We spray steel goods with solvent paint, and our painters stand in the fumes for whole shifts.
We need an oil-driven painting arm that a painter teaches by leading the gun through a job once, and that then repeats the job alone.

1. Volume: five arms a year. Middle price: sound and repairable, but no showpiece.
2. Payload: 3 kg, made up of our automatic spray gun (14 mm round mounting bar, 230 mm long) and the pull of paint and air hoses from the booth's roof.
3. Reach: nozzle 2 m from the arm's turning axis, at every height from 1.0 to 1.8 m. The arm sweeps at least 80° sideways. The gun turns at least 160° and tilts at least 120°.
4. Speed: 60°/s for the arm, 150°/s for the gun's own movements.
5. The gun keeps its slope by itself while the arm reaches out or rises.
6. Teaching: one painter, with no more than 60 N of hand force. The handle must stand a 150 N pull anywhere along it.
7. Replay: nozzle back within 8 mm.
8. Supplies on site: oil at 70 bar and 25 L/min, air at 6 bar, and a control rack with 24 V and five servo channels of ±15 mA that reads position voltages up to 10 V.
9. If oil or current fails, or the painter lets go, the arm stays where it is.
10. The booth holds flammable vapour and paint mist. Every circuit on the arm must be intrinsically safe.
11. Floor: four M16 anchors on a 450 mm square. No part of the fixed base may stand more than 700 mm from its centre.
12. Mass: 200 kg at most, for the booth's hoist.
13. Duty: two shifts a day, so millions of strokes. Our own workshop must be able to service it.

---

**What the hand and the gun ask for**

The same arm must be strong in replay and almost weightless in teaching. I budget 20 kg for the column, 14 kg for elbow and forearm, 6 kg for the wrist and 3 kg of payload.

- Shoulder, column leaning 52° forward: (23 kg × 1.025 m + 20 kg × 0.5 m) × 9.81 × sin 52° ≈ 260 N·m.
- Swing, arm stretched: 9 kg at 2.1 m and 14 kg at 1.4 m, plus the column, give about 70 kg·m². Reaching 60°/s in half a second takes 70 × 1.05 / 0.5 ≈ 147 N·m.
- Tilt, all 3 kg at the nozzle: 3 × 9.81 × 0.286 = 8.4 N·m.

**A column, a forearm and a gun that stays level**

The shoulder stands 960 above the floor. The column is 1,025 long and the forearm 1,000. The column leans from 18° back to 52° forward, and the forearm goes from 48° down to 22° up.

| Choice | Alternative | Why it loses |
|---|---|---|
| Two parallelograms in series keep the wrist level | A further servo axis | All five channels are taken |
| Elbow cylinder between forearm and a levelled bracket | Cylinder between forearm and column | The forearm would tilt with the column, and its moment would load the shoulder too |
| Springs carry the weight | Counterweight 0.4 m behind the shoulder | 329 N·m / (0.4 × 9.81) = 84 kg, which breaks the 200 kg limit |
| Cylinders on the three large axes | Vane actuators | A vane leaks past its seals, so the stopped arm would sink |
| Vane actuators at the wrist | Cylinder and crank | A crank has no lever left at the ends of 180° |

**Torque without gears**

Gears would resist the painter's hand, so oil acts directly on each axis. With 70 bar in and 3 bar in the return, a 32 mm bore with a 16 mm rod pulls 7.0 × 603 − 0.3 × 804 = 3,980 N. The elbow's 25 mm bore with a 12 mm rod pulls 2,500 N. A servo valve leaves about two thirds of this to a moving load.

| Axis | Lever over the range | Stall | Moving | Needed |
|---|---|---|---|---|
| Swing | 69–100 mm | 276–398 N·m | 184 at worst | 147 |
| Shoulder | 99–124 mm | 394–494 N·m | 263 at worst | 47 left by the springs, plus acceleration |
| Elbow | 63–150 mm | 158–375 N·m | 105 at worst | 39 left by the springs, plus acceleration |
| Yaw | vane 32 radius, 12 wide | 36 N·m | 24 | acceleration only |
| Pitch | vane 24 radius, 16 wide | 24 N·m | 16 | 8.4 |

The swing cylinder lies over an outrigger and works a 100 mm crank. A longer crank would give more torque, but every 10 mm adds about 14 of stroke and moves the anchor further out. The clevis now ends about 600 from the centre.

All five axes at full speed take 5.1 + 6.3 + 4.6 + 0.9 + 0.6 = 17.5 L/min.

Shoulder and elbow end on rubber rings. The stretched arm brings about 38 J into the swing's stop, so that piston has spears that trap oil over 8 mm. The mean force is 4.8 kN, and I estimate the peak at 12 kN.

**Springs in place of muscle**

One spring runs beside the column, from a post above the shoulder to an arm on the column's head. At 52° it pulls 1,355 N on a lever of 172 mm, or 233 N·m, against the 260. Two more run from the elbow bracket to horns on the forearm. They are trimmed for half the payload. With none or all of it I estimate at most 39 N·m left over at the elbow, and 47 at the shoulder by the budget above.

The springs have no hooks. Their last turns screw onto threaded plugs, which also trim them. A rod sliding in a tube inside each spring keeps a broken one from flying.

**Frame and joints**

The shoulder cylinder against its 100 bar relief valve makes 8.04 kN × 0.124 m ≈ 1,000 N·m. That bends the column by 440 N·m at the cylinder's lug. The section there, 84 × 50 with 2.5 walls, has 11 cm³, so it sees 40 MPa.

The rear level rod carries the forearm's whole moment. With the elbow's relief valve open and both worst levers at once, it takes 4.9 kN × 150 / 64 = 11.5 kN, less about 1 kN that the forearm springs take off. It is therefore a 25 × 17 tube, which alone would buckle at 30 kN. Its slimmer ends bring that to an estimated 20 kN.

The swing spindle runs in two opposed taper roller bearings on shoulders 128 apart. The nut sets their preload through the lower cone. The shoulder has two sealed double-row ball bearings, 60 apart. At the elbow, column and forearm each have their own pair on one 20 mm pin.

**Pieces at five a year**

No die or mould pays at this volume. Sheet is cut and folded, and round work is turned. Bearing seats that must line up are finished in one holding or after welding, or lined up on a mandrel and dowelled as a marked set.

| Family | Material | Process and what it asks |
|---|---|---|
| Pedestal, base, column, forearm tubes | mild steel S235 | laser, folding, sawing, welding; folds have an inside radius of one sheet thickness |
| Anchor post, clevises, bearing housing | structural steel S355 | turned or milled |
| Spindle, pivot pins, spring plugs | steel C45 | turned; bearing seats on spindle and pins ground |
| Drum, elbow bracket, wrist plates and housings, manifold | aluminium 6061-T6 | milled, turned or laser cut; vane chambers to be hard anodised (not in the model yet), with all else masked to keep bearing seats and earth contacts bare |
| Barrels / rods | S355 / 42CrMo4 | bored and honed / ground and chromed |
| Glands / pistons | cast iron / phosphor bronze | turned |
| Vane shafts | 42CrMo4 | hub and vane in one piece, journals ground |
| Vane seals, buffers | rubber NBR | cut flat from sheet |

Servo valves, rod ends, bearings, O-rings, potentiometers, fittings and the accumulator are bought.

**Oil that locks or lets go**

Between the manifold and each of the five servo valves sits a lock and bypass valve. Its spring shuts both ports when supply fails. Only pilot air opens the ports to each other, for teaching. A 0.32 L accumulator on the return refills chambers that grow while the painter leads the arm.

A two-stage button by the grip is the dead man's switch and the trigger.

**Sensing, leads and hoses**

Four potentiometers sit on their axes. The yaw one stands beside its axis and is geared 76 to 48, so 180° becomes 285° of its 340°. Valve coils take 15 mA, and each circuit has its barrier in the rack.

The wrist's four hoses climb from the valve stand behind the column, loop over the elbow and follow the upper level rod. Swing frame, column, elbow bracket, forearm, wrist, neck and gun each have an earth screw.

**Assembly and service**

Frames are welded, bored and painted first. Cylinders and vane actuators are built and leak-tested on the bench. Then follow spindle, valves, swing frame, column, forearm, wrist, and the springs last, stretched with a puller. Hoses, leads, bleeding and zeroing finish the job.

Hatches in the pedestal and the valve stand reach the spindle nut and the valves' plugs. A parking pin locks the column upright for service.

**Check against the brief**

| Need | Verdict |
|---|---|
| 3 kg payload | met; pitch has 16 N·m moving against 8.4, and the gun's bar has a reamed 14 mm hole |
| 2 m reach, 1.0–1.8 m high | met: 2.20 m at 1.0, 2.22 m at 1.8 |
| Sweep, turn, tilt | met: 90°, 180°, 140° against 80°, 160°, 120° |
| Speeds | oil flow suffices, 17.5 of 25 L/min; to be tested under load |
| Gun keeps its slope | met by equal-sided parallelograms |
| Hand force 60 N | missed if all 3 kg hangs at the nozzle: tilting the gun then takes 8.4 N·m / 0.126 m = 67 N at mid-grip. A spring from neck to knuckle must carry half of it, leaving about 33 N; its fit over the whole tilt has to be worked out. The arm's imbalance asks up to about 47 N on one axis at 1 m, and the return's 3 bar on the shoulder's rod 60 N × 0.117 m = 7 N·m, so 7 N more; both axes together, with seal friction, have to be worked out for the new arm springs, then tested |
| 150 N on the handle | met, even at its end and with no help from the shoulder: 21 N·m on the 12.8 mm relief of the grip's M16 thread is 102 MPa. An M12 thread's 9.2 mm relief would see 275 MPa, the alloy's yield |
| Supplies on site | met: 70 bar, 17.5 of 25 L/min, pilot air at 6 bar, five 15 mA coils, potentiometers on 10 V |
| Replay within 8 mm | to be tested; 0.1° at 2.2 m is already 4 mm |
| Stays put | met for the three cylinder axes once they stand still, unless a hose bursts past its lock valve; stopped at full speed, the stretched arm first swings on by about 5° (38 J / 416 N·m at the relief valve), which the buyer has yet to allow. Missed at the wrist, whose vanes creep. Both its axes need brakes that springs close and the 70 bar supply holds open, since air would keep them open when the oil fails; their weight falls to the arm's springs |
| Intrinsic safety | designed in; to be certified, once the buyer confirms the rack's barriers |
| Floor and base | met: 450 square, about 600 mm of 700 |
| 200 kg | estimated at 145 kg; to be weighed |
| Two shifts, own service | missed by the springs over full travel: the forearm's have an estimated fatigue safety of 1.26 over a 32° painting stroke, but 0.9 from end to end; the column's, at 483–845 MPa, has about 0.9 over its whole lean; to be tested, as must the life of O-rings, vane seals and the wirewound yaw potentiometer. Own service has its hatches and parking pin, but needs a trial strip-down |
| Middle price | not costed; parts and hours have to be priced before release |

The arm's springs are the trade-off I made for a light arm, but one that breaks in teaching lets the forearm or the whole column sink onto the painter. Stronger springs only make that rarer, so the cylinders' ports also need valves that shut when oil runs out faster than 60°/s needs, be it from a broken spring or a burst hose. All three springs need thicker wire and wider coils, worked out for 1.26 from end to end, and the forearm's two must then stand further apart, or the near one rubs on a hose saddle. They stay wear parts, to be changed at an interval that the fatigue test sets, and jobs should avoid the elbow's full travel. The swing cushion's force also depends on the oil's temperature and on each spear being turned to suit its bore. Its peak must be worked out with the oil still driving, measured cold and warm, and checked against the anchor.

**Not yet fit for a painter's hand**

The model that follows still lacks the stronger arm springs, the port valves, the tilt's spring, the wrist's brakes and the vane chambers' hard anodising. All must be in before release; the arm springs as they are can give way while someone leads the arm.

design.py (build123d, millimetres) builds the pieces and their assembly, and ends with product, the parts list, where each made piece names the folder of its shop programs. Part 1 of 5:

FILE: design.py
"""The arm's own frames have x forward, z up and +y toward the near side. Flat pieces are built lying on z = 0."""

from collections import namedtuple
from math import acos, atan2, ceil, cos, degrees, hypot, pi, radians, sin, tan

from build123d import *


# ---------------------------------------------------------------- axes and pose
SWING_Y = 20                                   # the swing axis stands this far behind the pedestal's middle
SHOULDER_X, SHOULDER_Z = 100, 960
COLUMN, FOREARM = 1025, 1000                   # axis to axis
YAW_X, PITCH_Z = 100, -142                     # from the wrist pivot
SWING, SLOPE, YAW, PITCH = 22, 34, 25, 5
SWING_SPAN, YAW_SPAN = 90, 180                 # both centred on straight ahead
LEAN_RANGE, LIFT_RANGE, PITCH_RANGE = (-18, 52), (-14, 56), (-48, 92)
BAR, RETURN_BAR = 70, 3                        # oil pressure

# ---------------------------------------------------------------- pedestal and base
PEDESTAL_W, PEDESTAL_D, PEDESTAL_H, SHELL_T = 390, 424, 700, 4
TOP_W, TOP_D, TOP_T = 410, 440, 12
TOP_OPENING, TOP_OPENING_Y = (160, 270), 55    # through it a hand reaches the leads in the base frame
HATCH, HATCH_Z, HATCH_LAP, HATCH_T = (240, 200), 520, 20, 2    # in the rear wall
FLOOR_W, FLOOR_T, ANCHOR_PITCH = 500, 12, 450  # four M16 anchors
DECK_W, DECK_Y, DECK_Z, DECK_T = 220, (-100, 210), 760, 15
RAIL_T, RAIL_H = 15, DECK_Z - DECK_T - PEDESTAL_H
ANGLE_W, ANGLE_H, ANGLE_T, ANGLE_Y = 70, 65, 8, (-110, 210)
ANGLE_FOOT_BOLTS = [(155, -80), (155, 165)]
ANGLE_SIDE_BOLTS, RAIL_BOLT_Z = (-45, 190), 728
STRAP_X, STRAP_Y, STRAP_T, STRAP_DROP, RIB_W = -245, (-100, 85), 12, 230, 26
STRAP_BOLTS = [(-160, -60), (-160, 45)]
COUPLING_Y, COUPLING_Z = -55, (630, 530)
EARTH_X = 78                                   # this screw takes the booth's earth strap
OUTRIGGER, OUTRIGGER_WALL, OUTRIGGER_X, OUTRIGGER_Y, OUTRIGGER_BEVEL = 40, 3, (-590, -45), -60, 37
ANCHOR_X, CRANK_Z = -572, 840                  # the swing cylinder's rear eye, and the height of its axis
CLEVIS_T, CLEVIS_W = 8, 20
PARKING_PIN = (88, -22)
CLIP_HOLES = (7, 70)                           # the pin's clip goes in the first when it locks the column, and is stowed in the second
STAND_Y, STAND_D, STAND_H, STAND_W, STAND_T, STAND_TOP_T = 162, 84, 278, (210, 174), 3, 6
STAND_Z = DECK_Z + STAND_H + STAND_TOP_T
STAND_HATCH, STAND_HATCH_Z, STAND_LAP = (136, 160), 170, 12    # in the stand's rear wall, for the valves' plugs
UNION_Z = 50                                   # the bypasses' pilot air comes in here
MANIFOLD_L, MANIFOLD_W, MANIFOLD_H = 180, 80, 44
MANIFOLD_SCREWS = [(x, y) for x in (-48, 48) for y in (-33, 33)]
VALVES = [32 * k for k in range(-2, 3)]        # swing, shoulder, elbow, yaw, pitch
PORT_R, VALVE_BOLTS, VALVE_PIN = 6.1, (23.8, 26.2), (-7.1, -7.1)    # servo valve pad ISO 10372 size 01
VALVE_W, VALVE_D, VALVE_H, VALVE_FOOT = 31, 42, 44, 10
BYPASS_D, BYPASS_H, PILOT_AT, TEE_L = 34, 37, (-21, 18), 12
GALLERY_D, GALLERY_Y, GALLERY_Z = 15.5, 12.5, 24    # pressure in front, return behind
WORK_PORT_X, MANIFOLD_SINK = 8, (11, 6.5)      # the screws' heads are sunk under the hoses
ACCUMULATOR_X = -32                            # on the return gallery, behind the manifold
DUCTS, DUCT_D, DUCT_Z = (-40, 26), 20, 724     # leads pass here from the base box into the frame
RISERS = [(11, -64), (26, -64), (41, -64)]     # leads leave the deck here for the column
LEAD_HOLE, LEAD_GRIP, PLUG_L = 9, 5.2, 20
G14, G14_PITCH = 13.16, 1.337                  # pipe thread G1/4
G38, G38_PITCH = 16.66, 1.337                  # pipe thread G3/8
G34, G34_PITCH = 26.44, 1.814                  # pipe thread G3/4
FINE = 1.5                                     # pitch of the fine threads on spindle, pins and cylinders
EDGE_BREAK = 0.3                               # on the cut edges of pieces that aren't tumbled

# ---------------------------------------------------------------- hoses, fittings and earth leads
SUPPLY_HOSE, RAM_HOSE, VANE_HOSE = 16, 10, 8   # outside; their bores are 9.5 (DN10), 6.4 (DN6) and 5 (DN5)
Fitting = namedtuple("Fitting", "thread pitch stud body height ferrule reach bore")
SUPPLY_FITTING = Fitting(G38, G38_PITCH, 12, 22, 25, 19, 40, 9.5)    # stud ends ISO 1179-2
LARGE_FITTING = Fitting(G14, G14_PITCH, 12, 19, 20, 13, 30, 6.5)
MEDIUM_FITTING = Fitting(10, 1, 8, 14, 17, 12, 26, 6)                # stud ends ISO 9974-2
SLIM_FITTING = MEDIUM_FITTING._replace(ferrule=10, bore=5)
VANE_FITTING = Fitting(8, 1, 8, 12, 15, 10, 22, 4.5)
SMALL_FITTING = Fitting(8, 1, 5, 12, 13, 8, 20, 3)                   # for air and paint
EARTH_LEAD, BOND_DEPTH = 2, 7                  # each link has an M4 screw of its own for its earth lead, on bare metal
TAG_T, TAG_REACH, TAG_H = 0.8, 7, 9            # the bent ring terminal under that screw

# ---------------------------------------------------------------- swing bearing
TAPER_D, TAPER_OD, TAPER_W, CUP_W, CONE_W = 50, 90, 21.75, 17, 20    # taper roller bearing 30210
CUP_SEAT, CONE_SEAT, SLIDING_SEAT = TAPER_OD - 0.03, TAPER_D + 0.02, TAPER_D - 0.01    # N7, m5 and h6, all ground
CUP_Z = (600, 728)                             # the two shoulders that the cups sit on
HOUSING_Z, HOUSING_D, SPIGOT_D, FLANGE_D, FLANGE_T, FLANGE_PCD = 565, 106, 104, 140, 18, 124
SEAL_D, SEAL_OD, SEAL_W = 60, 95, 8
NOSE_Z, HUB_Z, HUB_D, HUB_BORE = 535, 765, 70, 45
HUB_RELIEF = (46, 15)                          # at the hub's welded end: diameter and depth
KEY_W, KEY_H, KEY_L, KEY_Z, KEY_SEAT = 14, 9, 56, 810, 5.5           # parallel key DIN 6885 A

# ---------------------------------------------------------------- swing frame and shoulder
PLATFORM_Z, PLATFORM_T, PLATFORM_X, PLATFORM_W = 870, 15, (-45, 145), 140
PLATFORM_TOP = PLATFORM_Z + PLATFORM_T
CRANK = 100
CRANK_W, CRANK_JAW, CRANK_BACK = 30, 10, 12    # the clevis under the platform
PLATFORM_BOND = 55                             # on its far edge
DRUM_D, DRUM_W, DRUM_FOOT = 150, 40, 90
DRUM_SEAT, FORK_SEAT, CHEEK_SEAT = (51.99, 18), (41.99, 13), (46.99, 18)    # double-row bearings 4205, 3004, 4204: bore and depth
FORK_BEARING_W = 16
DRUM_SCREWS = [(x, y) for x in (-33, 33) for y in (-11, 11)]
DRUM_DOWELS = (-24, 24)
SLEEVE_D, SLEEVE_L, SLEEVE_PRESS = 65, 78, 0.09    # sets the shoulder's bearings 60 apart
LEAN_Y, LEAN_FOOT, LEAN_HEAD, LUG_T = -36, (-118, 38), (-70, 573), 8    # shoulder cylinder's pins, from the shoulder
Crank = namedtuple("Crank", "y z t radius angle width reach")    # a plate bent outward from (y, z); the spring's stud lies reach past the bend
POST, ARM = Crank(58, 68, 12, 36, 23, 36, 115), Crank(53, 850, 10, 25, 35, 50, 80)
POST_X = -24                                   # the post's middle at its bend; both studs lie right above the shoulder's axis
POST_HOLES = [(-30, 25), (-36, -2)]
PARKING_HOLE = (-23, 56)                       # through post and leg: the parking pin holds the column upright
POT_PLATE_SCREWS = (-15, 15)

# ---------------------------------------------------------------- column, from the shoulder
LEG_W, LEG_T, LEG_Y, FOOT_Z, FOOT_T = 70, 10, 42, 83, 12
COLUMN_W, COLUMN_D, COLUMN_T, COLUMN_Z = (98, 76), 50, 2.5, (FOOT_Z + FOOT_T, 865)
HEAD_H, HEAD_RELIEF = 70, (15, 22.5)           # the front edge gives way to the lowered forearm: so far, at this angle
FORK_T, FORK_SCREWS = 15, [(x, z) for z in (880, 912) for x in (-12, 12)]
FORK_BEVEL = 3                                 # on the head's four upright edges, for the fork plates' welds
HEAD_BOND = (-20, 925)                         # on the head's back
FORK_Y = COLUMN_W[1] / 2
PAD_T = 6
COLUMN_BOX_Z, LEAD_IN, LEAD_OUT = 196, (-20, 330), (-8, 820)
BOND_SCREW = (38, 242)                         # beside the box; it takes the column's earth lead

# ---------------------------------------------------------------- elbow and forearm
BRACKET_T, HEAD_PLATE_T = 20, 5
LEVEL_CRANK, LEVEL_Y, EAR_R = (-76, 28), 32, 20    # the rear parallelogram's short side
BOSS_D, BOSS_SPIGOT = 34, (20, 9)              # the bosses under the rear level rod's eyes
ELBOW_HUB_D, ELBOW_COLLAR = 25, 28
ELBOW_FLANGE, ELBOW_UNDERCUT = (44, 4.5), (24.6, 1.5)    # of each elbow hub: diameter and length
ELBOW_HUB_BORE = 20.03                         # closes to 20.00 as the hub is pressed in
BRACKET_BOND, FOREARM_BOND = (-38, -26), 830   # both on the far side
WRIST_CRANK, WRIST_ROD_Y = (110, 128), 22      # the upper parallelogram's short side
LIFT_Y, LIFT_HEAD, LIFT_FOOT = -37, (-41, 146), (400, 52)    # elbow cylinder's pins, on bracket and forearm
SPRING_BAR, SPRING_Y, BRACKET_HOLES = (-40, 190), 55, [(57, 33), (32, 67)]
HEAD_SCREWS = [(-12, 112), (62, 100)]
CHEEK_Y, CHEEK_T, CHEEK_BOSS, CHEEK_L, CHEEK_D = 37.5, 10, 22, 168, 60
CHEEK_SCREWS = [(x, z) for x in (128, 155) for z in (-11, 11)]
CHEEK_DOWELS = [(123, 0), (160, 0)]            # reamed through cheek, tube and block together; they keep the two bearing seats in line
CHEEK_PILLARS = (78, 104)
UPPER_X, UPPER_W, UPPER_H, UPPER_WALL = (115, 660), 55, 50, 2
LOWER_X, LOWER_W, LOWER_H, LOWER_WALL = (548, 1018), 50, 45, 2
SPLICE_SCREWS, SPARE_HOLES = (566, 611, 645), (474, 517)
SHIM_T = (UPPER_W - 2 * UPPER_WALL - LOWER_W) / 2    # between the two tubes, chosen to suit them
SADDLE_X, SADDLE_T = (368, 460), 5
HORN_X, HORN_D, HORN_BASE, HORN_LEG, HORN_SPLAY, HORN_RAKE, HORN_R = 608, 14, 20, 114, 21, 38, 25
HORN_RIB_Y = 7
HORN_FLAT = 74                                 # from the middle to the flat on each tip, on which the drill starts
FOREARM_BOX_X, FOREARM_LEAD = 920, 815
ROD_D, ROD_BORE, PLUG_COLLAR = 16, 12, 12
REAR_ROD_D, REAR_ROD_BORE = 25, 17
REAR_PLUG_D, REAR_PLUG_AT, REAR_PLUG_L, REAR_PLUG_CONE = 20, 34, 60, 6    # slim as far as the drum reaches
EYE_FOOT = 24                                  # of the spacers under the rod ends
SADDLES = (112, 600)                           # hose saddles, along the upper level rod
TIES = (458, 850)                              # hose ties, along the rear level rod
SADDLE_BUNDLE, TIE_BUNDLE = (20, 24.5), (29, 29)    # the hoses in each: how thick together, and how far from the rod's axis

# ---------------------------------------------------------------- wrist, from its pivot
PLATE_Y, PLATE_T, PLATE_X, PLATE_Z = 29, 6, (98, 133), (-24, 18, 143)
BLOCK_X, BLOCK_H = (70, 132), 30
BLOCK_SIDE_SCREWS, BLOCK_SCREWS = [(84, -9), (115, -9)], (82, 118)
LID_Z, LID_T, CASE_Z, DISC_Z = -36, 10, -58, -78
DISC_D, NOSE_R, DISC_PCD, DISC_HUB = 110, 30, 90, (56, 8)
TAIL_X, TAIL_Y, TAIL_W, TAIL_T = -102, 50, 24, 12
PAINT_X, AIR_X, SOLENOID_SCREWS = -88, 38, (-16, 16)
NIPPLE_L = 30
MODULE, WHEEL_TEETH, PINION_TEETH, GEAR_T, GEAR_ROOM = 1, 76, 48, 5, 7    # yaw potentiometer's gears
PINION_HUB = (16, 6)
PINION_SCREW_Z = LID_Z - GEAR_ROOM + 1 - PINION_HUB[1] / 2
GEAR_CENTRES = MODULE * (WHEEL_TEETH + PINION_TEETH) / 2
Vane = namedtuple("Vane", "radius hub width blade ring span")
YAW_VANE = Vane(radius=32, hub=11, width=12, blade=10, ring=70, span=YAW_SPAN)
PITCH_VANE = Vane(radius=24, hub=11, width=16, blade=8, ring=51, span=PITCH_RANGE[1] - PITCH_RANGE[0])
OVERTRAVEL, CHANNEL, CHANNEL_TURN = 0.5, 7, 43.5    # a vane lands on its stop just past its range; a channel goes on to the port
RING_GROOVE = (2.8, 1.55)                      # for a chamber's face seal
VANE_SHAFT, VANE_SHOULDER, VANE_BORE = 15, 17, 17.3    # the bearings' inner rings are pressed on against the shoulders
VANE_PLAY = 0.12                               # at tip, hub and both faces: only the seals touch the chamber
VANE_SEAT, VANE_RELIEF = (27.99, 7), (22, 0.5)    # ball bearing 6902, and room for its inner ring: bore and depth
CORNER_CORD, CORNER_SEAT = 1.5, (19.6, 1.5)    # the shaft's seal lies in the corner between shoulder and hub: its recess in the wall
SEAL_LEAD, RECESS_LEAD, SHOULDER_LEAD = 20, 0.6, 1.1    # that seal's lead-ins, their edges polished round: angle, and length on recess and shaft
BAND, BAND_T, BAND_SQUEEZE, BAND_END = 3, 2, 0.4, 10.5    # the vane's seal, a U of sheet rubber round its tip and both faces
BAND_GROOVE, BAND_CUTTER, BAND_START = 2.8, 10, 14.6    # its groove's width, and the disc and the radius at which that runs out
STOP_CORD, STOP_SEAT, STOP_SQUEEZE = 4, 5, 0.6    # a cord between the two stops seals on the hub
COVER_SINK = (8, 4.5)                          # counterbores for M4 socket heads
YAW_PORTS, PITCH_PORTS, PITCH_PORT_R = (120, -120), (95, -95), 21
YAW_FLAT = DISC_D / 2 - 1                      # the yaw ports' sealing faces
YAW_DOWELS, PITCH_DOWELS = (60, 180), (30, 210)    # angles on the screws' circles; the pitch cover's are reamed with its housing
VANE_SHIM, LEAD_IN_D, PITCH_THREAD = 1, 14.1, (12, 1)    # through the shims wheel, neck and knuckle bear on the inner rings only
PITCH_D, PITCH_WALL, PITCH_PCD, NECK_W, NECK_H, NECK_PIN_Z, NECK_BORE = 74, 15, 63, 30, 55, 47, 12
PITCH_Y = PITCH_VANE.width / 2 + PITCH_WALL
PITCH_PILLARS, SHORT_PILLAR = (-27, 27), 25
KNUCKLE_Y, KNUCKLE_X, KNUCKLE_Z, KNUCKLE_ROUND, SQUARE = (-20, 24, 33), 56, -56, 4, 10
SQUARE_PLAY, SQUARE_BAND = 0.06, 0.015         # of the pitch shaft's square in the knuckle; each of its flats is held within the band
GUN_Z, GUN_BAR, GUN_BODY_L, GUN_NOSE, GUN_L = -26, 14, 58, 216, 230
GRIP_D, GRIP_L, GRIP_THREAD = 26, 140, 16      # a thinner thread's relief would yield under a pull at the grip's end
LID_BOND, NECK_BOND, KNUCKLE_BOND = (-28, -41), 46, (0, -47.5)    # all on the far side
BUTTON_AT = (24, -44)                          # under the painter's thumb, on the knuckle's far side

# ---------------------------------------------------------------- cylinders, rod ends, springs
Eye = namedtuple("Eye", "bore ball width head reach male")    # rod ends ISO 12240-4 K
BIG_EYE, SMALL_EYE = Eye(12, 16, 12, 32, 50, False), Eye(10, 14, 10.5, 28, 43, False)
REAR_EYE, SPRING_EYE = Eye(12, 16, 12, 32, 54, True), Eye(6, 9, 6.75, 20, 36, True)
Ram = namedtuple("Ram", "bore outside ends thread rod cap gland nose eye shut port flat buffer")
BIG = Ram(bore=32, outside=45, ends=50, thread=36, rod=16, cap=26, gland=70, nose=(38, 20), eye=BIG_EYE, shut=500,
          port=LARGE_FITTING, flat=22.5, buffer=26)
SMALL = Ram(bore=25, outside=35, ends=40, thread=28, rod=12, cap=20, gland=42, nose=(30, 10), eye=SMALL_EYE, shut=393,
            port=MEDIUM_FITTING, flat=18, buffer=20)
STROKE, SPIGOT, PISTON_L, SPIGOT_THREAD, RELIEF = 144, 28, 24, 13, 3
GLAND_SHIM = 1                                 # chosen so that the two ports come into line
BARREL_L = 2 * SPIGOT + PISTON_L + STROKE - GLAND_SHIM
PISTON_THREAD, PISTON_TAIL = 23, 12            # the tail keeps the piston's thread blind
BUFFER_T, BUFFER_SEAT = 3, 2                   # a rubber ring meets the shoulder's and the elbow's piston in its last millimetre, where the range ends
CUSHION, SPEAR_PLAY = 8, 0.04                  # past each end of the swing's range a spear runs so far into the oil's way, with this play
SPEAR_LEAD = (18.5, 1)                         # its lead-in: diameter at the tip, and length
OVERRUN = CUSHION - (BUFFER_T - BUFFER_SEAT)   # the swing's piston goes so much further each way than the others
WIPER = (6, 3.5)                               # its seat: so much wider than the rod, and so deep
CORD, GROOVE_W, GROOVE_H = 2.5, 3.15, 2        # O-rings and their grooves
SPIGOT_GROOVE, PISTON_GROOVES, ROD_GROOVES = 22, (7, 17), (9, 16)
OIL_WAY = 3                                    # the bores from the ports to the piston are so much wider than the rod
STUD_L, EYE_GRIP = 26, 17                      # a rod's threaded end, and how much of it is in the rod end
Coil = namedtuple("Coil", "outer wire pitch")
COLUMN_SPRING = Coil(outer=32, wire=5.2, pitch=7.2)     # 775 to 1355 N
FOREARM_SPRING = Coil(outer=26, wire=3.5, pitch=6)      # 190 to 480 N each, 780 MPa at most
FOREARM_TENSION = 100                          # N, wound into each forearm spring
DEAD_TURNS, COIL_PLAY, RIB_OVER, PLUG_NECK = 3.5, 0.15, 0.5, 14    # the thread's rib stands so far past the wire's middle
UNDER_ROOT = 0.3                               # the chamfers at the thread's ends go so far below its root
COLUMN_SPRING_Y, STUD_D, STUD_LONG, HORN_SLEEVE = 130, 12, 28, (10, 21)
COIL_AT, COIL_PLUG_L = 20, 56                  # from an eye to its plug
GUIDE_L, GUIDE_TUBE, GUIDE_ROD = 330, (8, 8), (6, 15)    # they keep a broken spring from flying: diameter, and depth in the plug
GUIDE_BORE = 6.4

# ---------------------------------------------------------------- boxes and potentiometers
BASE_BOX, BASE_BOX_AT = (188, 136, 48), (-34, -171)
ARM_BOX, ARM_BOX_SCREWS, ARM_BOX_HOLES = (112, 68, 32), [(-35, -9), (35, 9)], (-18, 0, 18)
ARM_BOX_SIDE_HOLES = (-2, 14, 30)
ARM_BOX_BACK_HOLES = (24, 42)                  # in the opposite wall, for the earth leads and the teach button's
STRIP_SCREWS, STRIP_H = [(0, -12), (0, 12)], 10    # the terminal strip in each arm box
BOX_T, BOX_LID_T, BOX_GAP, BOX_HOLE_Z = 1.5, 2, 0.5, 18
BOX_PILLARS = [(x, y) for x in (-80, 80) for y in (-32, 48)]
SOCKETS, SOCKET_Z, SOCKET_PINS = (-74, -49, -24), 24, (8, 7, 12)    # supply, positions, valves: no plug fits another's socket
BOARD, BOARD_Y, BOARD_T, BOARD_LIFT = (174, 96), 8, 1.6, 8
PLUG_ROWS = (-26, 26)                          # mouths of the board's plugs: to the rack in front, to the arm behind
RACK_PLUGS, ARM_PLUGS = (-64, -40, -8), (-36, -8, 32, 46, 67)
POT_D, POT_L, CAN_D, CAN_L, STRIP_T, PILLAR = 25, 26, 36, 56, 2, 40
SWING_PILLARS = (-49, 49)

STEEL, STRONG, C45, CHROMOLY, IRON = "mild steel S235", "structural steel S355", "steel C45", "alloy steel 42CrMo4", "cast iron"
ALLOY, SHEET_ALLOY, BRONZE, BRASS = "aluminium 6061-T6", "aluminium 5052-H32", "phosphor bronze", "brass C360"
STAINLESS, RUBBER = "stainless steel 304", "rubber NBR"
UP, DOWN, NEAR, FAR, FRONT, REAR = (0, 0, 1), (0, 0, -1), (0, 1, 0), (0, -1, 0), (1, 0, 0), (-1, 0, 0)
ON_FLOOR = (Align.CENTER, Align.CENTER, Align.MIN)
COARSE = {3: 0.5, 4: 0.7, 5: 0.8, 6: 1, 8: 1.25, 10: 1.5, 12: 1.75, 16: 2}
DRILL_POINT = tan(radians(31))
MOUTHS = {"ream": 0.4, "sink": 1.5}


# ================================================================ features
def polar(r, angle):
    return r * cos(radians(angle)), r * sin(radians(angle))


def bolt_circle(d, count, first=0):
    return [polar(d / 2, first + 360 * k / count) for k in range(count)]


def at_height(points, z):
    return [(x, y, z) for x, y in points]


def toward(at, way, across=None):
    """A place at a point, with its z along a direction."""
    return Plane(origin=at, z_dir=way, x_dir=across).location


def cut_holes(kind, points, way, d, depth, blind, pitch=0):
    """Under a blind thread the tap drill goes three pitches deeper; a blind hole ends in the drill's point."""
    core = d - pitch
    end = depth + (3 * pitch if pitch else 1 if kind == "ream" else 0) * blind
    with Locations(*[toward(p, way) for p in points]):
        Cylinder(d / 2, depth, align=ON_FLOOR, mode=Mode.SUBTRACT)
        if kind in MOUTHS:
            Cone(d / 2 + MOUTHS[kind], d / 2, MOUTHS[kind], align=ON_FLOOR, mode=Mode.SUBTRACT)
        if end > depth:
            Cylinder(core / 2, end, align=ON_FLOOR, mode=Mode.SUBTRACT)
        if blind:
            with Locations((0, 0, end)):
                Cone(core / 2, 0, core / 2 * DRILL_POINT, align=ON_FLOOR, mode=Mode.SUBTRACT)


def drilled(points, d, depth, way=DOWN, blind=False):
    cut_holes("drill", points, way, d, depth, blind)


def countersunk(points, d, depth, way=DOWN):
    cut_holes("sink", points, way, d, depth, False)


def reamed(points, d, depth, way=DOWN, blind=False):
    cut_holes("ream", points, way, d, depth, blind)


def tapped(points, d, depth, way=DOWN, blind=False, pitch=None):
    cut_holes("tap", points, way, d, depth, blind, pitch or COARSE[d])


def round_holes(points, d):
    """Plain holes in the open sketch."""
    with Locations(*points):
        Circle(d / 2, mode=Mode.SUBTRACT)


def outline(*corners):
    """A polygon in the open sketch; a third number rounds that corner."""
    Polygon(*[c[:2] for c in corners], align=None)
    for x, y, *radius in corners:
        if radius:
            fillet(vertices().sort_by_distance((x, y, 0))[0], radius[0])


def break_edges(axis=Axis.Z):
    """The cut edges on both faces of the open plate, or at both ends of the open sawn length."""
    chamfer(faces().filter_by(axis).edges(), EDGE_BREAK)


def teardrop(r0, r1, centres):
    """Two circles on the x axis and their tangents, as a sketch."""
    angle = degrees(acos((r0 - r1) / centres))
    (x0, y0), (x1, y1) = polar(r0, angle), polar(r1, angle)
    with BuildSketch(mode=Mode.PRIVATE) as drop:
        with BuildLine():
            ThreePointArc((x0, y0), (-r0, 0), (x0, -y0))
            Line((x0, -y0), (centres + x1, -y1))
            ThreePointArc((centres + x1, -y1), (centres + r1, 0), (centres + x1, y1))
            Line((centres + x1, y1), (x0, y0))
        make_face()
    return drop.sketch


def half_section(*corners):
    """A turned piece's section as (diameter, z); a third number chamfers that corner."""
    with BuildSketch(Plane.XZ) as section:
        Polygon(*[(c[0] / 2, c[1]) for c in corners], align=None)
        for d, z, *size in corners:
            if size:
                chamfer(vertices().sort_by_distance((d / 2, z, 0))[0], size[0])
    return section.sketch


def groove(d, bottom, z, rising=True):
    """The four corners of an O-ring's groove about z."""
    a, b = (z - GROOVE_W / 2, z + GROOVE_W / 2)[:: 1 if rising else -1]
    return (d, a), (bottom, a), (bottom, b), (d, b)


def counterbore(d, z0, z1, at=(0, 0)):
    """A round seat that is open at z0, with a lead-in there."""
    way = UP if z1 > z0 else DOWN
    with Locations(toward((*at, z0), way)):
        Cylinder(d / 2, abs(z1 - z0), align=ON_FLOOR, mode=Mode.SUBTRACT)
        Cone(d / 2 + 0.4, d / 2, 0.4, align=ON_FLOOR, mode=Mode.SUBTRACT)


def plain_ring(bore, outside, length):
    with BuildPart() as ring:
        revolve(half_section((bore, 0), (outside, 0, 0.3), (outside, length, 0.3), (bore, length)), Axis.Z)
    return ring.part


def past_bend(crank):
    """The plane of a cranked plate's underside beyond its bend, which starts at y = 0."""
    return Plane(Pos(0, 0, crank.t + crank.radius) * Rot(crank.angle, 0, 0) * Pos(0, 0, -crank.t - crank.radius))


def cranked_tip(crank, x):
    """The bend about x, and the tip beyond it. The spring's stud lies aslant in a slot on x = 0, and is welded on both faces."""
    x0, x1 = x - crank.width / 2, x + crank.width / 2
    slot = round(STUD_D / cos(radians(crank.angle)) + crank.t * tan(radians(crank.angle)) + 0.3, 1)
    end = crank.reach + slot / 2 + 8
    with BuildSketch(Plane.XZ) as section:
        with Locations((x, crank.t / 2)):
            Rectangle(crank.width, crank.t)
    revolve(section.sketch, Axis((0, 0, crank.t + crank.radius), FRONT), crank.angle)
    with BuildSketch(past_bend(crank)) as tip:
        outline((x0, 0), (x1, 0), (14, end, 10), (-14, end, 10))
        with Locations((0, crank.reach)):
            SlotOverall(slot, STUD_D + 0.2, rotation=90, mode=Mode.SUBTRACT)
    extrude(tip.sketch, crank.t)


def tapered_channel(widths, leg, height, t):
    """Half of a tapered box: the web faces +x and stands on z = 0, the two legs end at x = 0."""
    sections = []
    for width, z in zip(widths, (0, height)):
        with BuildSketch(Plane.XY.offset(z)) as section:
            RectangleRounded(2 * leg, width, 2 * t)
            RectangleRounded(2 * (leg - t), width - 2 * t, t, mode=Mode.SUBTRACT)
            Rectangle(leg + t, 2 * width, align=(Align.MIN, Align.CENTER), mode=Mode.INTERSECT)
        sections.append(section.sketch)
    return sections


def box_section(width, height, wall, x):
    with BuildSketch(Plane.YZ.offset(x)) as section:
        RectangleRounded(width, height, 2 * wall)
        RectangleRounded(width - 2 * wall, height - 2 * wall, wall, mode=Mode.SUBTRACT)
    return section.sketch


# ================================================================ pedestal
def make_floor_flange():
    with BuildPart() as flange:
        with BuildSketch():
            RectangleRounded(FLOOR_W, FLOOR_W, 20)
            RectangleRounded(PEDESTAL_W - 40, PEDESTAL_D - 40, 20, mode=Mode.SUBTRACT)
            with GridLocations(ANCHOR_PITCH, ANCHOR_PITCH, 2, 2):
                Circle(9, mode=Mode.SUBTRACT)
        extrude(amount=FLOOR_T)
        break_edges()
    return flange.part


def two_walls():
    x, y, t = PEDESTAL_W / 2, PEDESTAL_D / 2, SHELL_T
    with BuildSketch() as walls:
        outline((-x, -y), (x, -y, 2 * t), (x, y - t), (x - t, y - t), (x - t, t - y, t), (-x, t - y))
        chamfer([v for v in vertices() if v.X < t - x or v.Y > y - 2 * t], EDGE_BREAK)
    extrude(walls.sketch, PEDESTAL_H - TOP_T - FLOOR_T)


def make_pedestal_shell():
    """Two walls in one fold, welded to the other two at opposite corners."""
    with BuildPart() as shell:
        two_walls()
    return shell.part


def hatch_screws(opening, lap):
    return [(x * (opening[0] + lap) / 2, z * (opening[1] + lap) / 2) for x in (-1, 0, 1) for z in (-1, 1)]


HATCH_SCREWS, STAND_SCREWS = hatch_screws(HATCH, HATCH_LAP), hatch_screws(STAND_HATCH, STAND_LAP)


def make_pedestal_back():
    """Through its hatch a hand reaches the spindle's nut and the swing potentiometer."""
    with BuildPart() as back:
        two_walls()
        with BuildSketch(Plane.XZ.offset(PEDESTAL_D / 2)):
            with Locations((0, HATCH_Z - FLOOR_T)):
                RectangleRounded(*HATCH, 20)
        extrude(amount=-SHELL_T, mode=Mode.SUBTRACT)
        chamfer([edge for face in faces().filter_by(Axis.Y) for rim in face.inner_wires() for edge in rim.edges()], EDGE_BREAK)
        tapped([(x, -PEDESTAL_D / 2, HATCH_Z - FLOOR_T + z) for x, z in HATCH_SCREWS], 4, SHELL_T, NEAR)
    return back.part


def hatch_plate(opening, lap):
    with BuildPart() as hatch:
        with BuildSketch():
            RectangleRounded(opening[0] + 2 * lap, opening[1] + 2 * lap, lap / 2)
            round_holes(hatch_screws(opening, lap), 4.8)
        extrude(amount=HATCH_T)
    return hatch.part


def make_hatch():
    return hatch_plate(HATCH, HATCH_LAP)


def make_pedestal_top():
    with BuildPart() as top:
        with BuildSketch():
            RectangleRounded(TOP_W, TOP_D, 4)
            with Locations((0, TOP_OPENING_Y)):
                RectangleRounded(*TOP_OPENING, 20, mode=Mode.SUBTRACT)
        extrude(amount=TOP_T)
        break_edges()
        tapped(at_height(ANGLE_FOOT_BOLTS + STRAP_BOLTS, TOP_T), 12, TOP_T)
        tapped([(BASE_BOX_AT[0] + x, BASE_BOX_AT[1] + y, TOP_T) for x, y in BOX_PILLARS], 4, TOP_T)
    return top.part


# ================================================================ base frame
def make_deck():
    with BuildPart() as deck:
        with BuildSketch():
            with Locations((0, sum(DECK_Y) / 2)):
                RectangleRounded(DECK_W, DECK_Y[1] - DECK_Y[0], 2)
            round_holes([(0, SWING_Y)], SPIGOT_D + 0.6)
            round_holes([(0, STAND_Y)], 40)
        extrude(amount=DECK_T)
        break_edges()
        drilled([(x, SWING_Y + y, DECK_T) for x, y in bolt_circle(FLANGE_PCD, 6, 30)], 9, DECK_T)
        drilled(at_height(RISERS, DECK_T), LEAD_HOLE, DECK_T)
        drilled([(*PARKING_PIN, DECK_T)], 10.2, DECK_T)
    return deck.part


def make_side_rail():
    with BuildPart() as rail:
        with BuildSketch():
            outline((DECK_Y[0], 0), (DECK_Y[1], 0), (DECK_Y[1], RAIL_H), (DECK_Y[0], RAIL_H))
        extrude(amount=RAIL_T)
        tapped([(y, RAIL_BOLT_Z - PEDESTAL_H, RAIL_T) for y in ANGLE_SIDE_BOLTS], 10, RAIL_T)
    return rail.part


def make_end_rail():
    with BuildPart() as rail:
        with BuildSketch():
            Rectangle(DECK_W - 2 * RAIL_T, RAIL_H, align=(Align.CENTER, Align.MIN))
        extrude(amount=RAIL_T)
        drilled([(x, DUCT_Z - PEDESTAL_H, RAIL_T) for x in DUCTS], DUCT_D, RAIL_T)
        tapped([(EARTH_X, RAIL_BOLT_Z - PEDESTAL_H, RAIL_T)], 8, RAIL_T)
    return rail.part


def make_base_angle():
    with BuildPart() as angle:
        with BuildSketch(Plane.XZ.offset(-ANGLE_Y[1])):
            outline((0, 0), (ANGLE_W, 0), (ANGLE_W, ANGLE_T), (ANGLE_T, ANGLE_T), (ANGLE_T, ANGLE_H), (0, ANGLE_H))
        extrude(amount=ANGLE_Y[1] - ANGLE_Y[0])
        break_edges(Axis.Y)
        drilled([(x - DECK_W / 2, y, ANGLE_T) for x, y in ANGLE_FOOT_BOLTS], 13.5, ANGLE_T)
        drilled([(ANGLE_T, y, RAIL_BOLT_Z - PEDESTAL_H) for y in ANGLE_SIDE_BOLTS], 11, ANGLE_T, REAR)
    return angle.part


def make_strap():
    with BuildPart() as strap:
        with BuildSketch():
            outline((STRAP_X, STRAP_Y[0]), (-DECK_W / 2, STRAP_Y[0]), (-DECK_W / 2, STRAP_Y[1]), (STRAP_X, STRAP_Y[1]))
            round_holes(STRAP_BOLTS, 13.5)
        extrude(amount=STRAP_T)
    return strap.part


def make_coupling_plate():
    with BuildPart() as plate:
        with BuildSketch():
            outline((STRAP_Y[0], 0), (STRAP_Y[0], -STRAP_DROP), (STRAP_Y[1], -STRAP_DROP, 10), (STRAP_Y[1], 0))
        extrude(amount=STRAP_T)
        break_edges()
        tapped([(COUPLING_Y, z - PEDESTAL_H, STRAP_T) for z in COUPLING_Z], G34, STRAP_T, pitch=G34_PITCH)
    return plate.part


def make_strap_rib():
    with BuildPart() as rib:
        with BuildSketch():
            outline((0, 0), (0, -STRAP_DROP), (RIB_W, -STRAP_DROP, 3), (RIB_W, 0))
        extrude(amount=STRAP_T)
    return rib.part


def make_outrigger():
    with BuildPart() as tube:
        extrude(box_section(OUTRIGGER, OUTRIGGER, OUTRIGGER_WALL, OUTRIGGER_X[0]), OUTRIGGER_X[1] - OUTRIGGER_X[0] + OUTRIGGER)
        split(bisect_by=Plane(origin=(OUTRIGGER_X[1], 0, 0), z_dir=(1, 0, tan(radians(OUTRIGGER_BEVEL)))), keep=Keep.BOTTOM)
        chamfer(faces().sort_by(Axis.X)[0].edges(), EDGE_BREAK)
        drilled([(ANCHOR_X, 0, OUTRIGGER / 2)], 22, OUTRIGGER)
    return tube.part


CLEVIS_Z = BIG_EYE.ball / 2 + CLEVIS_T


def make_anchor_post():
    """Welded through the outrigger's tip; the swing cylinder's clevis is screwed onto it."""
    top = CRANK_Z - CLEVIS_Z - DECK_Z
    with BuildPart() as post:
        revolve(half_section((0, 0), (21.8, 0, 0.5), (21.8, OUTRIGGER), (28, OUTRIGGER), (28, top, 0.5), (0, top)), Axis.Z)
        tapped([(0, 0, top)], 12, 22, blind=True)
    return post.part


def make_anchor_clevis():
    """Its screw draws both jaws onto the rod end's ball."""
    jaw, throat, tip = BIG_EYE.ball / 2, -BIG_EYE.head / 2 - 3, 13
    with BuildPart() as clevis:
        with BuildSketch():
            outline((tip, -CLEVIS_Z), (tip, -jaw), (throat, -jaw, 5.5), (throat, jaw, 5.5), (tip, jaw), (tip, CLEVIS_Z),
                    (throat - CLEVIS_T, CLEVIS_Z, 4), (throat - CLEVIS_T, -CLEVIS_Z, 4))
        extrude(amount=CLEVIS_W)
        drilled([(0, CLEVIS_Z, CLEVIS_W / 2)], 12.2, 2 * CLEVIS_Z, FAR)
    return clevis.part


PARKING_BENDS, PIN_POINT = dict(stem=92, bend=125, radius=16, handle=73.5), 2


def make_parking_pin():
    """Stowed through the deck, on its two ends. For service it goes through the spring post and the column's leg, and its clip behind the leg."""
    stem, bend, radius, handle = PARKING_BENDS.values()
    with BuildPart() as pin:
        with BuildLine(Plane.XZ):
            Line((0, 0), (0, stem))
            arc = JernArc((0, stem), (0, 1), radius, -bend)
            PolarLine(arc @ 1, handle, 90 - bend)
        with BuildSketch():
            Circle(5)
        sweep()
        chamfer([face.edge() for face in faces().filter_by(GeomType.PLANE)], PIN_POINT)
        drilled([(0, 5, z) for z in CLIP_HOLES], 3, 10, FAR)
    return pin.part


def make_stand_half():
    with BuildPart() as half:
        loft(tapered_channel(STAND_W, STAND_D / 2, STAND_H, STAND_T), ruled=True)
    return half.part


def make_stand_back():
    with BuildPart() as back:
        loft(tapered_channel(STAND_W, STAND_D / 2, STAND_H, STAND_T), ruled=True)
        with BuildSketch(Plane.YZ.offset(STAND_D / 2)):
            with Locations((0, STAND_HATCH_Z)):
                RectangleRounded(*STAND_HATCH, 15)
        extrude(amount=-STAND_T, mode=Mode.SUBTRACT)
        tapped([(STAND_D / 2, y, STAND_HATCH_Z + z) for y, z in STAND_SCREWS], 4, STAND_T, REAR)
        drilled([(STAND_D / 2, 0, UNION_Z)], 12.2, STAND_T, REAR)
    return back.part


def make_stand_hatch():
    return hatch_plate(STAND_HATCH, STAND_LAP)


def make_stand_top():
    with BuildPart() as top:
        with BuildSketch():
            RectangleRounded(STAND_W[1] + 6, STAND_D + 6, 6)
            RectangleRounded(VALVES[-1] - VALVES[0] + VALVE_W + 4, VALVE_D + 8, 3, mode=Mode.SUBTRACT)
        extrude(amount=STAND_TOP_T)
        tapped(at_height(MANIFOLD_SCREWS, STAND_TOP_T), 6, STAND_TOP_T)
    return top.part


VALVE_SCREWS = [(x * VALVE_BOLTS[0] / 2, y * VALVE_BOLTS[1] / 2) for x in (-1, 1) for y in (-1, 1)]
WORK_PORTS = [x + dx for x in VALVES for dx in (-WORK_PORT_X, WORK_PORT_X)]


def make_manifold():
    """Five valves hang under it in the stand. Two galleries feed them; the work ports are on top."""
    with BuildPart() as block:
        Box(MANIFOLD_L, MANIFOLD_W, MANIFOLD_H, align=ON_FLOOR)
        chamfer(edges().filter_by(Axis.Z), EDGE_BREAK)
        for end, way in ((MANIFOLD_L / 2, REAR), (-MANIFOLD_L / 2, FRONT)):
            mouths = [(end, y, GALLERY_Z) for y in (-GALLERY_Y, GALLERY_Y)]
            drilled(mouths, GALLERY_D, MANIFOLD_L / 2 + 1, way)
            tapped(mouths, G38, SUPPLY_FITTING.stud + 2, way, pitch=G38_PITCH)
        refill = [(ACCUMULATOR_X, MANIFOLD_W / 2, GALLERY_Z)]
        tapped(refill, G38, SUPPLY_FITTING.stud + 1, FAR, blind=True, pitch=G38_PITCH)
        drilled(refill, 10, MANIFOLD_W / 2 - GALLERY_Y, FAR)
        drilled([(x, y, 0) for x in VALVES for y in (-PORT_R, PORT_R)], 3.5, GALLERY_Z - 1, UP, blind=True)
        tapped([(x, 0, MANIFOLD_H) for x in WORK_PORTS], 10, 9, blind=True, pitch=1)
        drilled([(x + dx, 0, 0) for x in VALVES for dx in (-PORT_R, PORT_R)], 3.5, MANIFOLD_H - 11, UP)
        drilled([(x + VALVE_PIN[0], VALVE_PIN[1], 0) for x in VALVES], 2.5, 3, UP, blind=True)
        tapped([(x + dx, dy, 0) for x in VALVES for dx, dy in VALVE_SCREWS], 4, 9.5, UP, blind=True)
        drilled(at_height(MANIFOLD_SCREWS, MANIFOLD_H), 6.6, MANIFOLD_H)
        with Locations(*at_height(MANIFOLD_SCREWS, MANIFOLD_H - MANIFOLD_SINK[1])):
            Cylinder(MANIFOLD_SINK[0] / 2, MANIFOLD_SINK[1], align=ON_FLOOR, mode=Mode.SUBTRACT)
    return block.part


# ================================================================ swing axis
def make_bearing_housing():
    seat, flange = CUP_SEAT, DECK_Z - DECK_T
    with BuildPart() as housing:
        revolve(half_section(
            (seat, HOUSING_Z, 0.5), (HOUSING_D, HOUSING_Z, 0.5), (HOUSING_D, flange - FLANGE_T), (FLANGE_D, flange - FLANGE_T, 0.5),
            (FLANGE_D, flange, 0.5), (SPIGOT_D, flange), (SPIGOT_D, DECK_Z, 1), (SEAL_OD, DECK_Z, 1), (SEAL_OD, DECK_Z - SEAL_W),
            (seat, DECK_Z - SEAL_W, 0.5), (seat, CUP_Z[1]), (80, CUP_Z[1]), (80, CUP_Z[0]), (seat, CUP_Z[0])), Axis.Z)
        tapped(at_height(bolt_circle(FLANGE_PCD, 6, 30), flange), 8, FLANGE_T)
        tapped([(x, 0, HOUSING_Z) for x in SWING_PILLARS], 4, 8, UP, blind=True)
    return housing.part


LOCKNUT_Z, LOCKNUT_H = CUP_Z[0] - TAPER_W, 14
SPINDLE_THREAD = (LOCKNUT_Z - 16, LOCKNUT_Z + 1)
SPINDLE_TOP = PLATFORM_Z - 2


def pot_socket(z, way):
    """A shaft's end takes a potentiometer's 6 mm spindle."""
    reamed([(0, 0, z)], 6, 14, way, blind=True)


def make_spindle():
    """The upper cone is pressed on against the shoulder; the lower one slides, so that the nut sets the preload."""
    seat, top, (start, end) = CONE_SEAT, HUB_BORE - 0.02, SPINDLE_THREAD
    with BuildPart() as spindle:
        revolve(half_section(
            (0, NOSE_Z), (20, NOSE_Z, 0.5), (20, start), (TAPER_D, start, 1), (TAPER_D, end), (47.6, end), (47.6, end + RELIEF),
            (SLIDING_SEAT, end + RELIEF, 0.5), (SLIDING_SEAT, CUP_Z[1] - RELIEF), (48.5, CUP_Z[1] - RELIEF), (48.5, CUP_Z[1]),
            (seat, CUP_Z[1], 0.5), (seat, CUP_Z[1] + TAPER_W), (SEAL_D, CUP_Z[1] + TAPER_W, 0.5), (SEAL_D, HUB_Z, 1), (top, HUB_Z),
            (top, SPINDLE_TOP, 1), (0, SPINDLE_TOP)), Axis.Z)
        with BuildSketch(Plane.YZ.offset(HUB_BORE / 2 - KEY_SEAT)):
            with Locations((0, KEY_Z)):
                SlotOverall(KEY_L, KEY_W, rotation=90)
        extrude(amount=KEY_H, mode=Mode.SUBTRACT)
        tapped([(0, 0, SPINDLE_TOP)], 12, 22, blind=True)
        pot_socket(NOSE_Z, UP)
        tapped([(10, 0, NOSE_Z + 6)], 4, 8, REAR)
    return spindle.part


KEYWAY_TO = HUB_BORE / 2 + 3.8


def make_swing_hub():
    """Bored to size once it is welded to the platform; the boring tool runs out in the relief."""
    length, (relief, depth) = PLATFORM_Z - HUB_Z, HUB_RELIEF
    with BuildPart() as hub:
        revolve(half_section((HUB_BORE, 0, 1), (HUB_D, 0, 1), (HUB_D, length), (relief, length), (relief, length - depth),
                             (HUB_BORE, length - depth)), Axis.Z)
        Box(KEYWAY_TO, KEY_W, length, align=(Align.MIN, Align.CENTER, Align.MIN), mode=Mode.SUBTRACT)
    return hub.part


def make_platform():
    (x0, x1), y = PLATFORM_X, PLATFORM_W / 2
    with BuildPart() as platform:
        with BuildSketch():
            outline((x0, -y, 15), (x1 - 18, -y, 5), (x1, -y / 2, 10), (x1, y / 2, 10), (x1 - 50, y, 10), (20, y, 10), (x0, y / 2, 15))
        extrude(amount=PLATFORM_T)
        drilled([(0, 0, PLATFORM_T)], 13.5, PLATFORM_T)
        drilled([(SHOULDER_X + x, y, PLATFORM_T) for x, y in DRUM_SCREWS], 9, PLATFORM_T)
        reamed([(SHOULDER_X + x, 0, PLATFORM_T) for x in DRUM_DOWELS], 8, PLATFORM_T)
        tapped([(PLATFORM_BOND, -y, PLATFORM_T / 2)], 4, BOND_DEPTH, NEAR, blind=True)
        tapped([(SHOULDER_X + x, -y, PLATFORM_T / 2) for x in POT_PLATE_SCREWS], 5, 10, NEAR, blind=True)
    return platform.part


def make_crank_clevis():
    """Welded under the platform. Its screw holds the swing cylinder's ball in double shear, and draws the lower jaw onto it."""
    jaw, throat, tip = BIG_EYE.ball / 2, -BIG_EYE.head / 2 - 3, CRANK_W / 2
    top, foot, back = PLATFORM_Z - CRANK_Z, -jaw - CRANK_JAW, throat - CRANK_BACK
    with BuildPart() as clevis:
        with BuildSketch():
            outline((tip, foot), (tip, -jaw), (throat, -jaw, 5.5), (throat, jaw, 5.5), (tip, jaw), (tip, top), (back, top), (back, foot, 6))
        extrude(amount=CRANK_W)
        drilled([(0, foot, CRANK_W / 2)], 12.2, CRANK_JAW, NEAR)
        tapped([(0, top, CRANK_W / 2)], BIG_EYE.bore, top - jaw, FAR)
    return clevis.part


def make_foot_lug():
    (x, z), base = LEAN_FOOT, PLATFORM_TOP - SHOULDER_Z
    with BuildPart() as lug:
        with BuildSketch():
            outline((x - 18, base), (x + 42, base), (x + 15, z + 17, 14), (x - 18, z + 17, 14))
        extrude(amount=LUG_T)
        drilled([(x, z, LUG_T)], 12.2, LUG_T)
    return lug.part


def make_spring_post():
    """Rises between the shoulder's nut and the level rod's screw, then leans out from the column. Its x points to the rear."""
    base, axis = PLATFORM_TOP - SHOULDER_Z - POST.z, -POST.z
    front, rear = -POST_X - POST.width / 2, -POST_X + POST.width / 2
    with BuildPart() as post:
        with BuildSketch():
            outline((14, base), (72, base), (60, axis + 10, 30), (rear, -14, 30), (rear, 0), (front, 0), (front, -14, 30), (23, axis, 30))
        extrude(amount=POST.t)
        cranked_tip(POST, -POST_X)
        countersunk([(-PARKING_HOLE[0], axis + PARKING_HOLE[1], POST.t)], 10.2, POST.t)
        drilled([(-x, axis + z, POST.t) for x, z in POST_HOLES], 6.6, POST.t)
    return post.part


def make_spring_stud():
    """A rod end of the column's spring is screwed onto its end at z = 0."""
    with BuildPart() as peg:
        revolve(half_section((0, -STUD_LONG), (STUD_D, -STUD_LONG, 0.5), (STUD_D, 0, 0.5), (0, 0)), Axis.Z)
        tapped([(0, 0, 0)], SPRING_EYE.bore, 13, blind=True)
    return peg.part


def make_shoulder_drum():
    """Stands on the platform between the column's legs and holds the sleeve with the shoulder's bearings."""
    base = PLATFORM_TOP - SHOULDER_Z
    with BuildPart() as drum:
        with BuildSketch():
            Circle(DRUM_D / 2)
            with Locations((0, base)):
                Rectangle(DRUM_FOOT, 30, align=(Align.CENTER, Align.MIN))
            with Locations(LEVEL_CRANK):
                Circle(EAR_R)
            fillet([v for v in vertices() if v.Y > base + 1 and abs(hypot(v.X, v.Y) - DRUM_D / 2) < 0.01 and v.X < DRUM_FOOT / 2 + 1], 8)
        extrude(amount=DRUM_W)
        counterbore(SLEEVE_D, DRUM_W, 0)
        counterbore(BOSS_SPIGOT[0], 0, BOSS_SPIGOT[1] + 0.5, LEVEL_CRANK)
        tapped([(*LEVEL_CRANK, BOSS_SPIGOT[1] + 0.5)], REAR_EYE.bore, DRUM_W - BOSS_SPIGOT[1] - 0.5, UP)
        tapped([(x, base, DRUM_W / 2 + y) for x, y in DRUM_SCREWS], 8, 17, NEAR, blind=True)
        reamed([(x, base, DRUM_W / 2) for x in DRUM_DOWELS], 8, 13, NEAR, blind=True)
    return drum.part

def make_shoulder_sleeve():
    """Pressed into the drum up to its collar."""
    (seat, depth), end, face, fit = DRUM_SEAT, SLEEVE_L / 2, DRUM_W / 2, SLEEVE_D + SLEEVE_PRESS
    with BuildPart() as sleeve:
        revolve(half_section(
            (seat, -end, 0.5), (68, -end, 0.5), (68, -face), (fit, -face), (fit, face - 1), (SLEEVE_D - 1, face + 1), (SLEEVE_D - 1, end, 0.5),
            (seat, end, 0.5), (seat, end - depth), (45, end - depth), (45, depth - end), (seat, depth - end)), Axis.Z)
    return sleeve.part


PIN_HEAD = 10


def axle(d, head, body, thread, length):
    """A pivot pin: its head lies under z = 0 and takes a potentiometer; a nut on its tip clamps the inner rings."""
    with BuildPart() as pin:
        revolve(half_section(
            (0, -PIN_HEAD), (head, -PIN_HEAD, 0.5), (head, 0), (d, 0), (d, body, 0.5), (thread - 2.4, body), (thread - 2.4, body + RELIEF),
            (thread, body + RELIEF), (thread, length, 1), (0, length)), Axis.Z)
        pot_socket(-PIN_HEAD, UP)
        tapped([(head / 2, 0, -PIN_HEAD / 2)], 4, head / 2 - 2, REAR)
    return pin.part


SHOULDER_PIN = dict(d=24.99, head=35, body=2 * (LEG_Y + LEG_T) - 1, thread=20, length=2 * (LEG_Y + LEG_T) + 15)
BOSS_Y, FORK_BEARING_Y = CHEEK_Y - CHEEK_BOSS, FORK_Y + FORK_T - FORK_SEAT[1]    # where the elbow's bearings begin
ELBOW_SPACER, ELBOW_STACK = FORK_BEARING_Y - BOSS_Y - CHEEK_SEAT[1], FORK_BEARING_Y + FORK_BEARING_W
ELBOW_PIN = dict(d=19.99, head=25, body=2 * ELBOW_STACK + 3, thread=16, length=2 * ELBOW_STACK + 18)


def make_shoulder_pin():
    return axle(**SHOULDER_PIN)


def make_elbow_pin():
    return axle(**ELBOW_PIN)


def make_shoulder_spacer():  # faced to suit the welded legs
    return plain_ring(25.2, 32, LEG_Y - SLEEVE_L / 2)


def make_drum_spacer():
    return plain_ring(25.2, 32, SLEEVE_L - 2 * DRUM_SEAT[1])


def make_elbow_spacer():  # faced to suit the gap between cheek and fork
    """Its rim keeps it in line in the fork plate until the pin goes in."""
    with BuildPart() as spacer:
        revolve(half_section((20.2, 0), (25, 0), (25, 1), (35, 1, 0.3), (35, ELBOW_SPACER - 1, 0.3), (25, ELBOW_SPACER - 1),
                             (25, ELBOW_SPACER), (20.2, ELBOW_SPACER)), Axis.Z)
    return spacer.part


def make_elbow_hub():  # faced to suit the gap between the cheeks' bearings
    """One is pressed into each side of the bracket. Their ends stay apart, so the elbow pin's nut clamps the bracket between their flanges."""
    (flange, t), (undercut, width), fit, face = ELBOW_FLANGE, ELBOW_UNDERCUT, ELBOW_HUB_D + 0.05, BRACKET_T / 2
    with BuildPart() as hub:
        revolve(half_section(
            (ELBOW_HUB_BORE, 0.5, 0.4), (fit, 0.5, 0.5), (fit, face - width), (undercut, face - width), (undercut, face), (flange, face, 0.3),
            (flange, face + t, 0.3), (ELBOW_COLLAR, face + t), (ELBOW_COLLAR, BOSS_Y), (ELBOW_HUB_BORE, BOSS_Y, 0.4)), Axis.Z)
    return hub.part


SHORT_BOSS, LONG_BOSS = (LEVEL_Y - REAR_EYE.ball / 2 - t / 2 for t in (DRUM_W, BRACKET_T))
SHORT_SPACER, LONG_SPACER = 5, -LIFT_Y - SMALL_EYE.ball / 2 - BRACKET_T / 2 - HEAD_PLATE_T    # under the elbow cylinder's eyes


def eye_boss(length):
    """Its spigot takes the shear off the rod end's screw, and its wide foot the bending."""
    d, depth = BOSS_SPIGOT[0] - 0.02, BOSS_SPIGOT[1]
    with BuildPart() as boss:
        revolve(half_section((12.2, -depth), (d, -depth, 0.5), (d, 0), (BOSS_D, 0), (BOSS_D, 2), (20, length - 0.5), (20, length), (12.2, length)), Axis.Z)
    return boss.part


def make_short_boss():
    return eye_boss(SHORT_BOSS)


def make_long_boss():
    return eye_boss(LONG_BOSS)


def eye_spacer(length):
    """Its wide foot takes the bending off the rod end's screw."""
    with BuildPart() as spacer:
        revolve(half_section((10.2, 0), (EYE_FOOT, 0), (EYE_FOOT, 2), (15, length - 1), (15, length), (10.2, length)), Axis.Z)
    return spacer.part


def make_short_spacer():
    return eye_spacer(SHORT_SPACER)


def make_long_spacer():
    return eye_spacer(LONG_SPACER)


# ================================================================ column
def make_column_leg():
    with BuildPart() as leg:
        with BuildSketch():
            Circle(LEG_W / 2)
            Rectangle(LEG_W, FOOT_Z, align=(Align.CENTER, Align.MIN))
        extrude(amount=LEG_T)
        reamed([(0, 0, LEG_T)], 25, LEG_T)
        countersunk([(*PARKING_HOLE, 0)], 10.2, LEG_T, UP)
    return leg.part


def make_column_foot():
    with BuildPart() as foot:
        with BuildSketch():
            RectangleRounded(LEG_W, 2 * (LEG_Y + LEG_T) + 2, 2)
            Circle(12, mode=Mode.SUBTRACT)
        extrude(amount=FOOT_T)
    return foot.part


def column_sections():
    return tapered_channel(COLUMN_W, COLUMN_D / 2, COLUMN_Z[1] - COLUMN_Z[0], COLUMN_T)


def make_column_front():
    with BuildPart() as front:
        loft(column_sections(), ruled=True)
        drilled([(COLUMN_D / 2, LEAD_IN[0], LEAD_IN[1] - COLUMN_Z[0])], 18, COLUMN_T, REAR)
        tapped([(COLUMN_D / 2, BOND_SCREW[0], BOND_SCREW[1] - COLUMN_Z[0])], 4, COLUMN_T, REAR)
    return front.part


def make_column_back():
    with BuildPart() as back:
        loft(column_sections(), ruled=True)
        drilled([(COLUMN_D / 2, -LEAD_OUT[0], LEAD_OUT[1] - COLUMN_Z[0])], 18, COLUMN_T, REAR)
    return back.part


def make_column_head():
    with BuildPart() as head:
        with BuildSketch():
            Rectangle(COLUMN_D, COLUMN_W[1])
            chamfer(vertices(), FORK_BEVEL)
            RectangleRounded(COLUMN_D - 16, COLUMN_W[1] - 40, 8, mode=Mode.SUBTRACT)
        extrude(amount=HEAD_H)
        with BuildSketch(Plane.XZ):
            (back, angle), x = HEAD_RELIEF, COLUMN_D / 2
            Polygon((x - back, HEAD_H), (x, HEAD_H - back / tan(radians(angle))), (x, HEAD_H), align=None)
        extrude(amount=FORK_Y, both=True, mode=Mode.SUBTRACT)
        for y, way in ((FORK_Y, FAR), (-FORK_Y, NEAR)):
            tapped([(x, y, z - COLUMN_Z[1]) for x, z in FORK_SCREWS], 8, 13, way, blind=True)
        tapped([(-COLUMN_D / 2, HEAD_BOND[0], HEAD_BOND[1] - COLUMN_Z[1])], 4, BOND_DEPTH, FRONT, blind=True)
    return head.part


def make_fork_plate():
    """Screwed to the column's head, then welded to it along both edges and its lower end. The two seats are bored in line afterwards."""
    with BuildPart() as plate:
        with BuildSketch():
            Circle(COLUMN_D / 2)
            Rectangle(COLUMN_D, COLUMN - COLUMN_Z[1] - 2, align=(Align.CENTER, Align.MAX))
            Circle(18, mode=Mode.SUBTRACT)
        extrude(amount=FORK_T)
        counterbore(FORK_SEAT[0], FORK_T, FORK_T - FORK_SEAT[1])
        drilled([(x, z - COLUMN, FORK_T) for x, z in FORK_SCREWS], 8.5, FORK_T)
    return plate.part


def make_lug_pad():
    with BuildPart() as pad:
        with BuildSketch():
            outline((LEAN_Y - 24, -45, 5), (15, -45, 5), (15, 45, 5), (LEAN_Y - 24, 45, 5))
        extrude(amount=PAD_T)
    return pad.part


def make_column_lug():
    reach = -LEAN_HEAD[0] - COLUMN_D / 2 - PAD_T
    with BuildPart() as lug:
        with BuildSketch():
            outline((reach, -36), (reach, 36), (-17, 14, 12), (-17, -14, 12))
        extrude(amount=LUG_T)
        drilled([(0, 0, LUG_T)], 12.2, LUG_T)
    return lug.part


def make_spring_arm():
    """Screwed over the near fork plate, and bent out from the column. Its y points down."""
    x, top = ARM.width / 2, ARM.z - FORK_SCREWS[0][1] - 20
    with BuildPart() as arm:
        with BuildSketch():
            outline((-x, top, 6), (x, top, 6), (x, 0), (-x, 0))
        extrude(amount=ARM.t)
        cranked_tip(ARM, 0)
        drilled([(x, ARM.z - z, ARM.t) for x, z in FORK_SCREWS[:2]], 8.5, ARM.t)
    return arm.part


# ================================================================ elbow bracket and level rods
HEAD_OUTLINE = ((95, 78), (128, 116, 12), (124, 148, 12), (34, 190, 15), (-55, 207, 15))
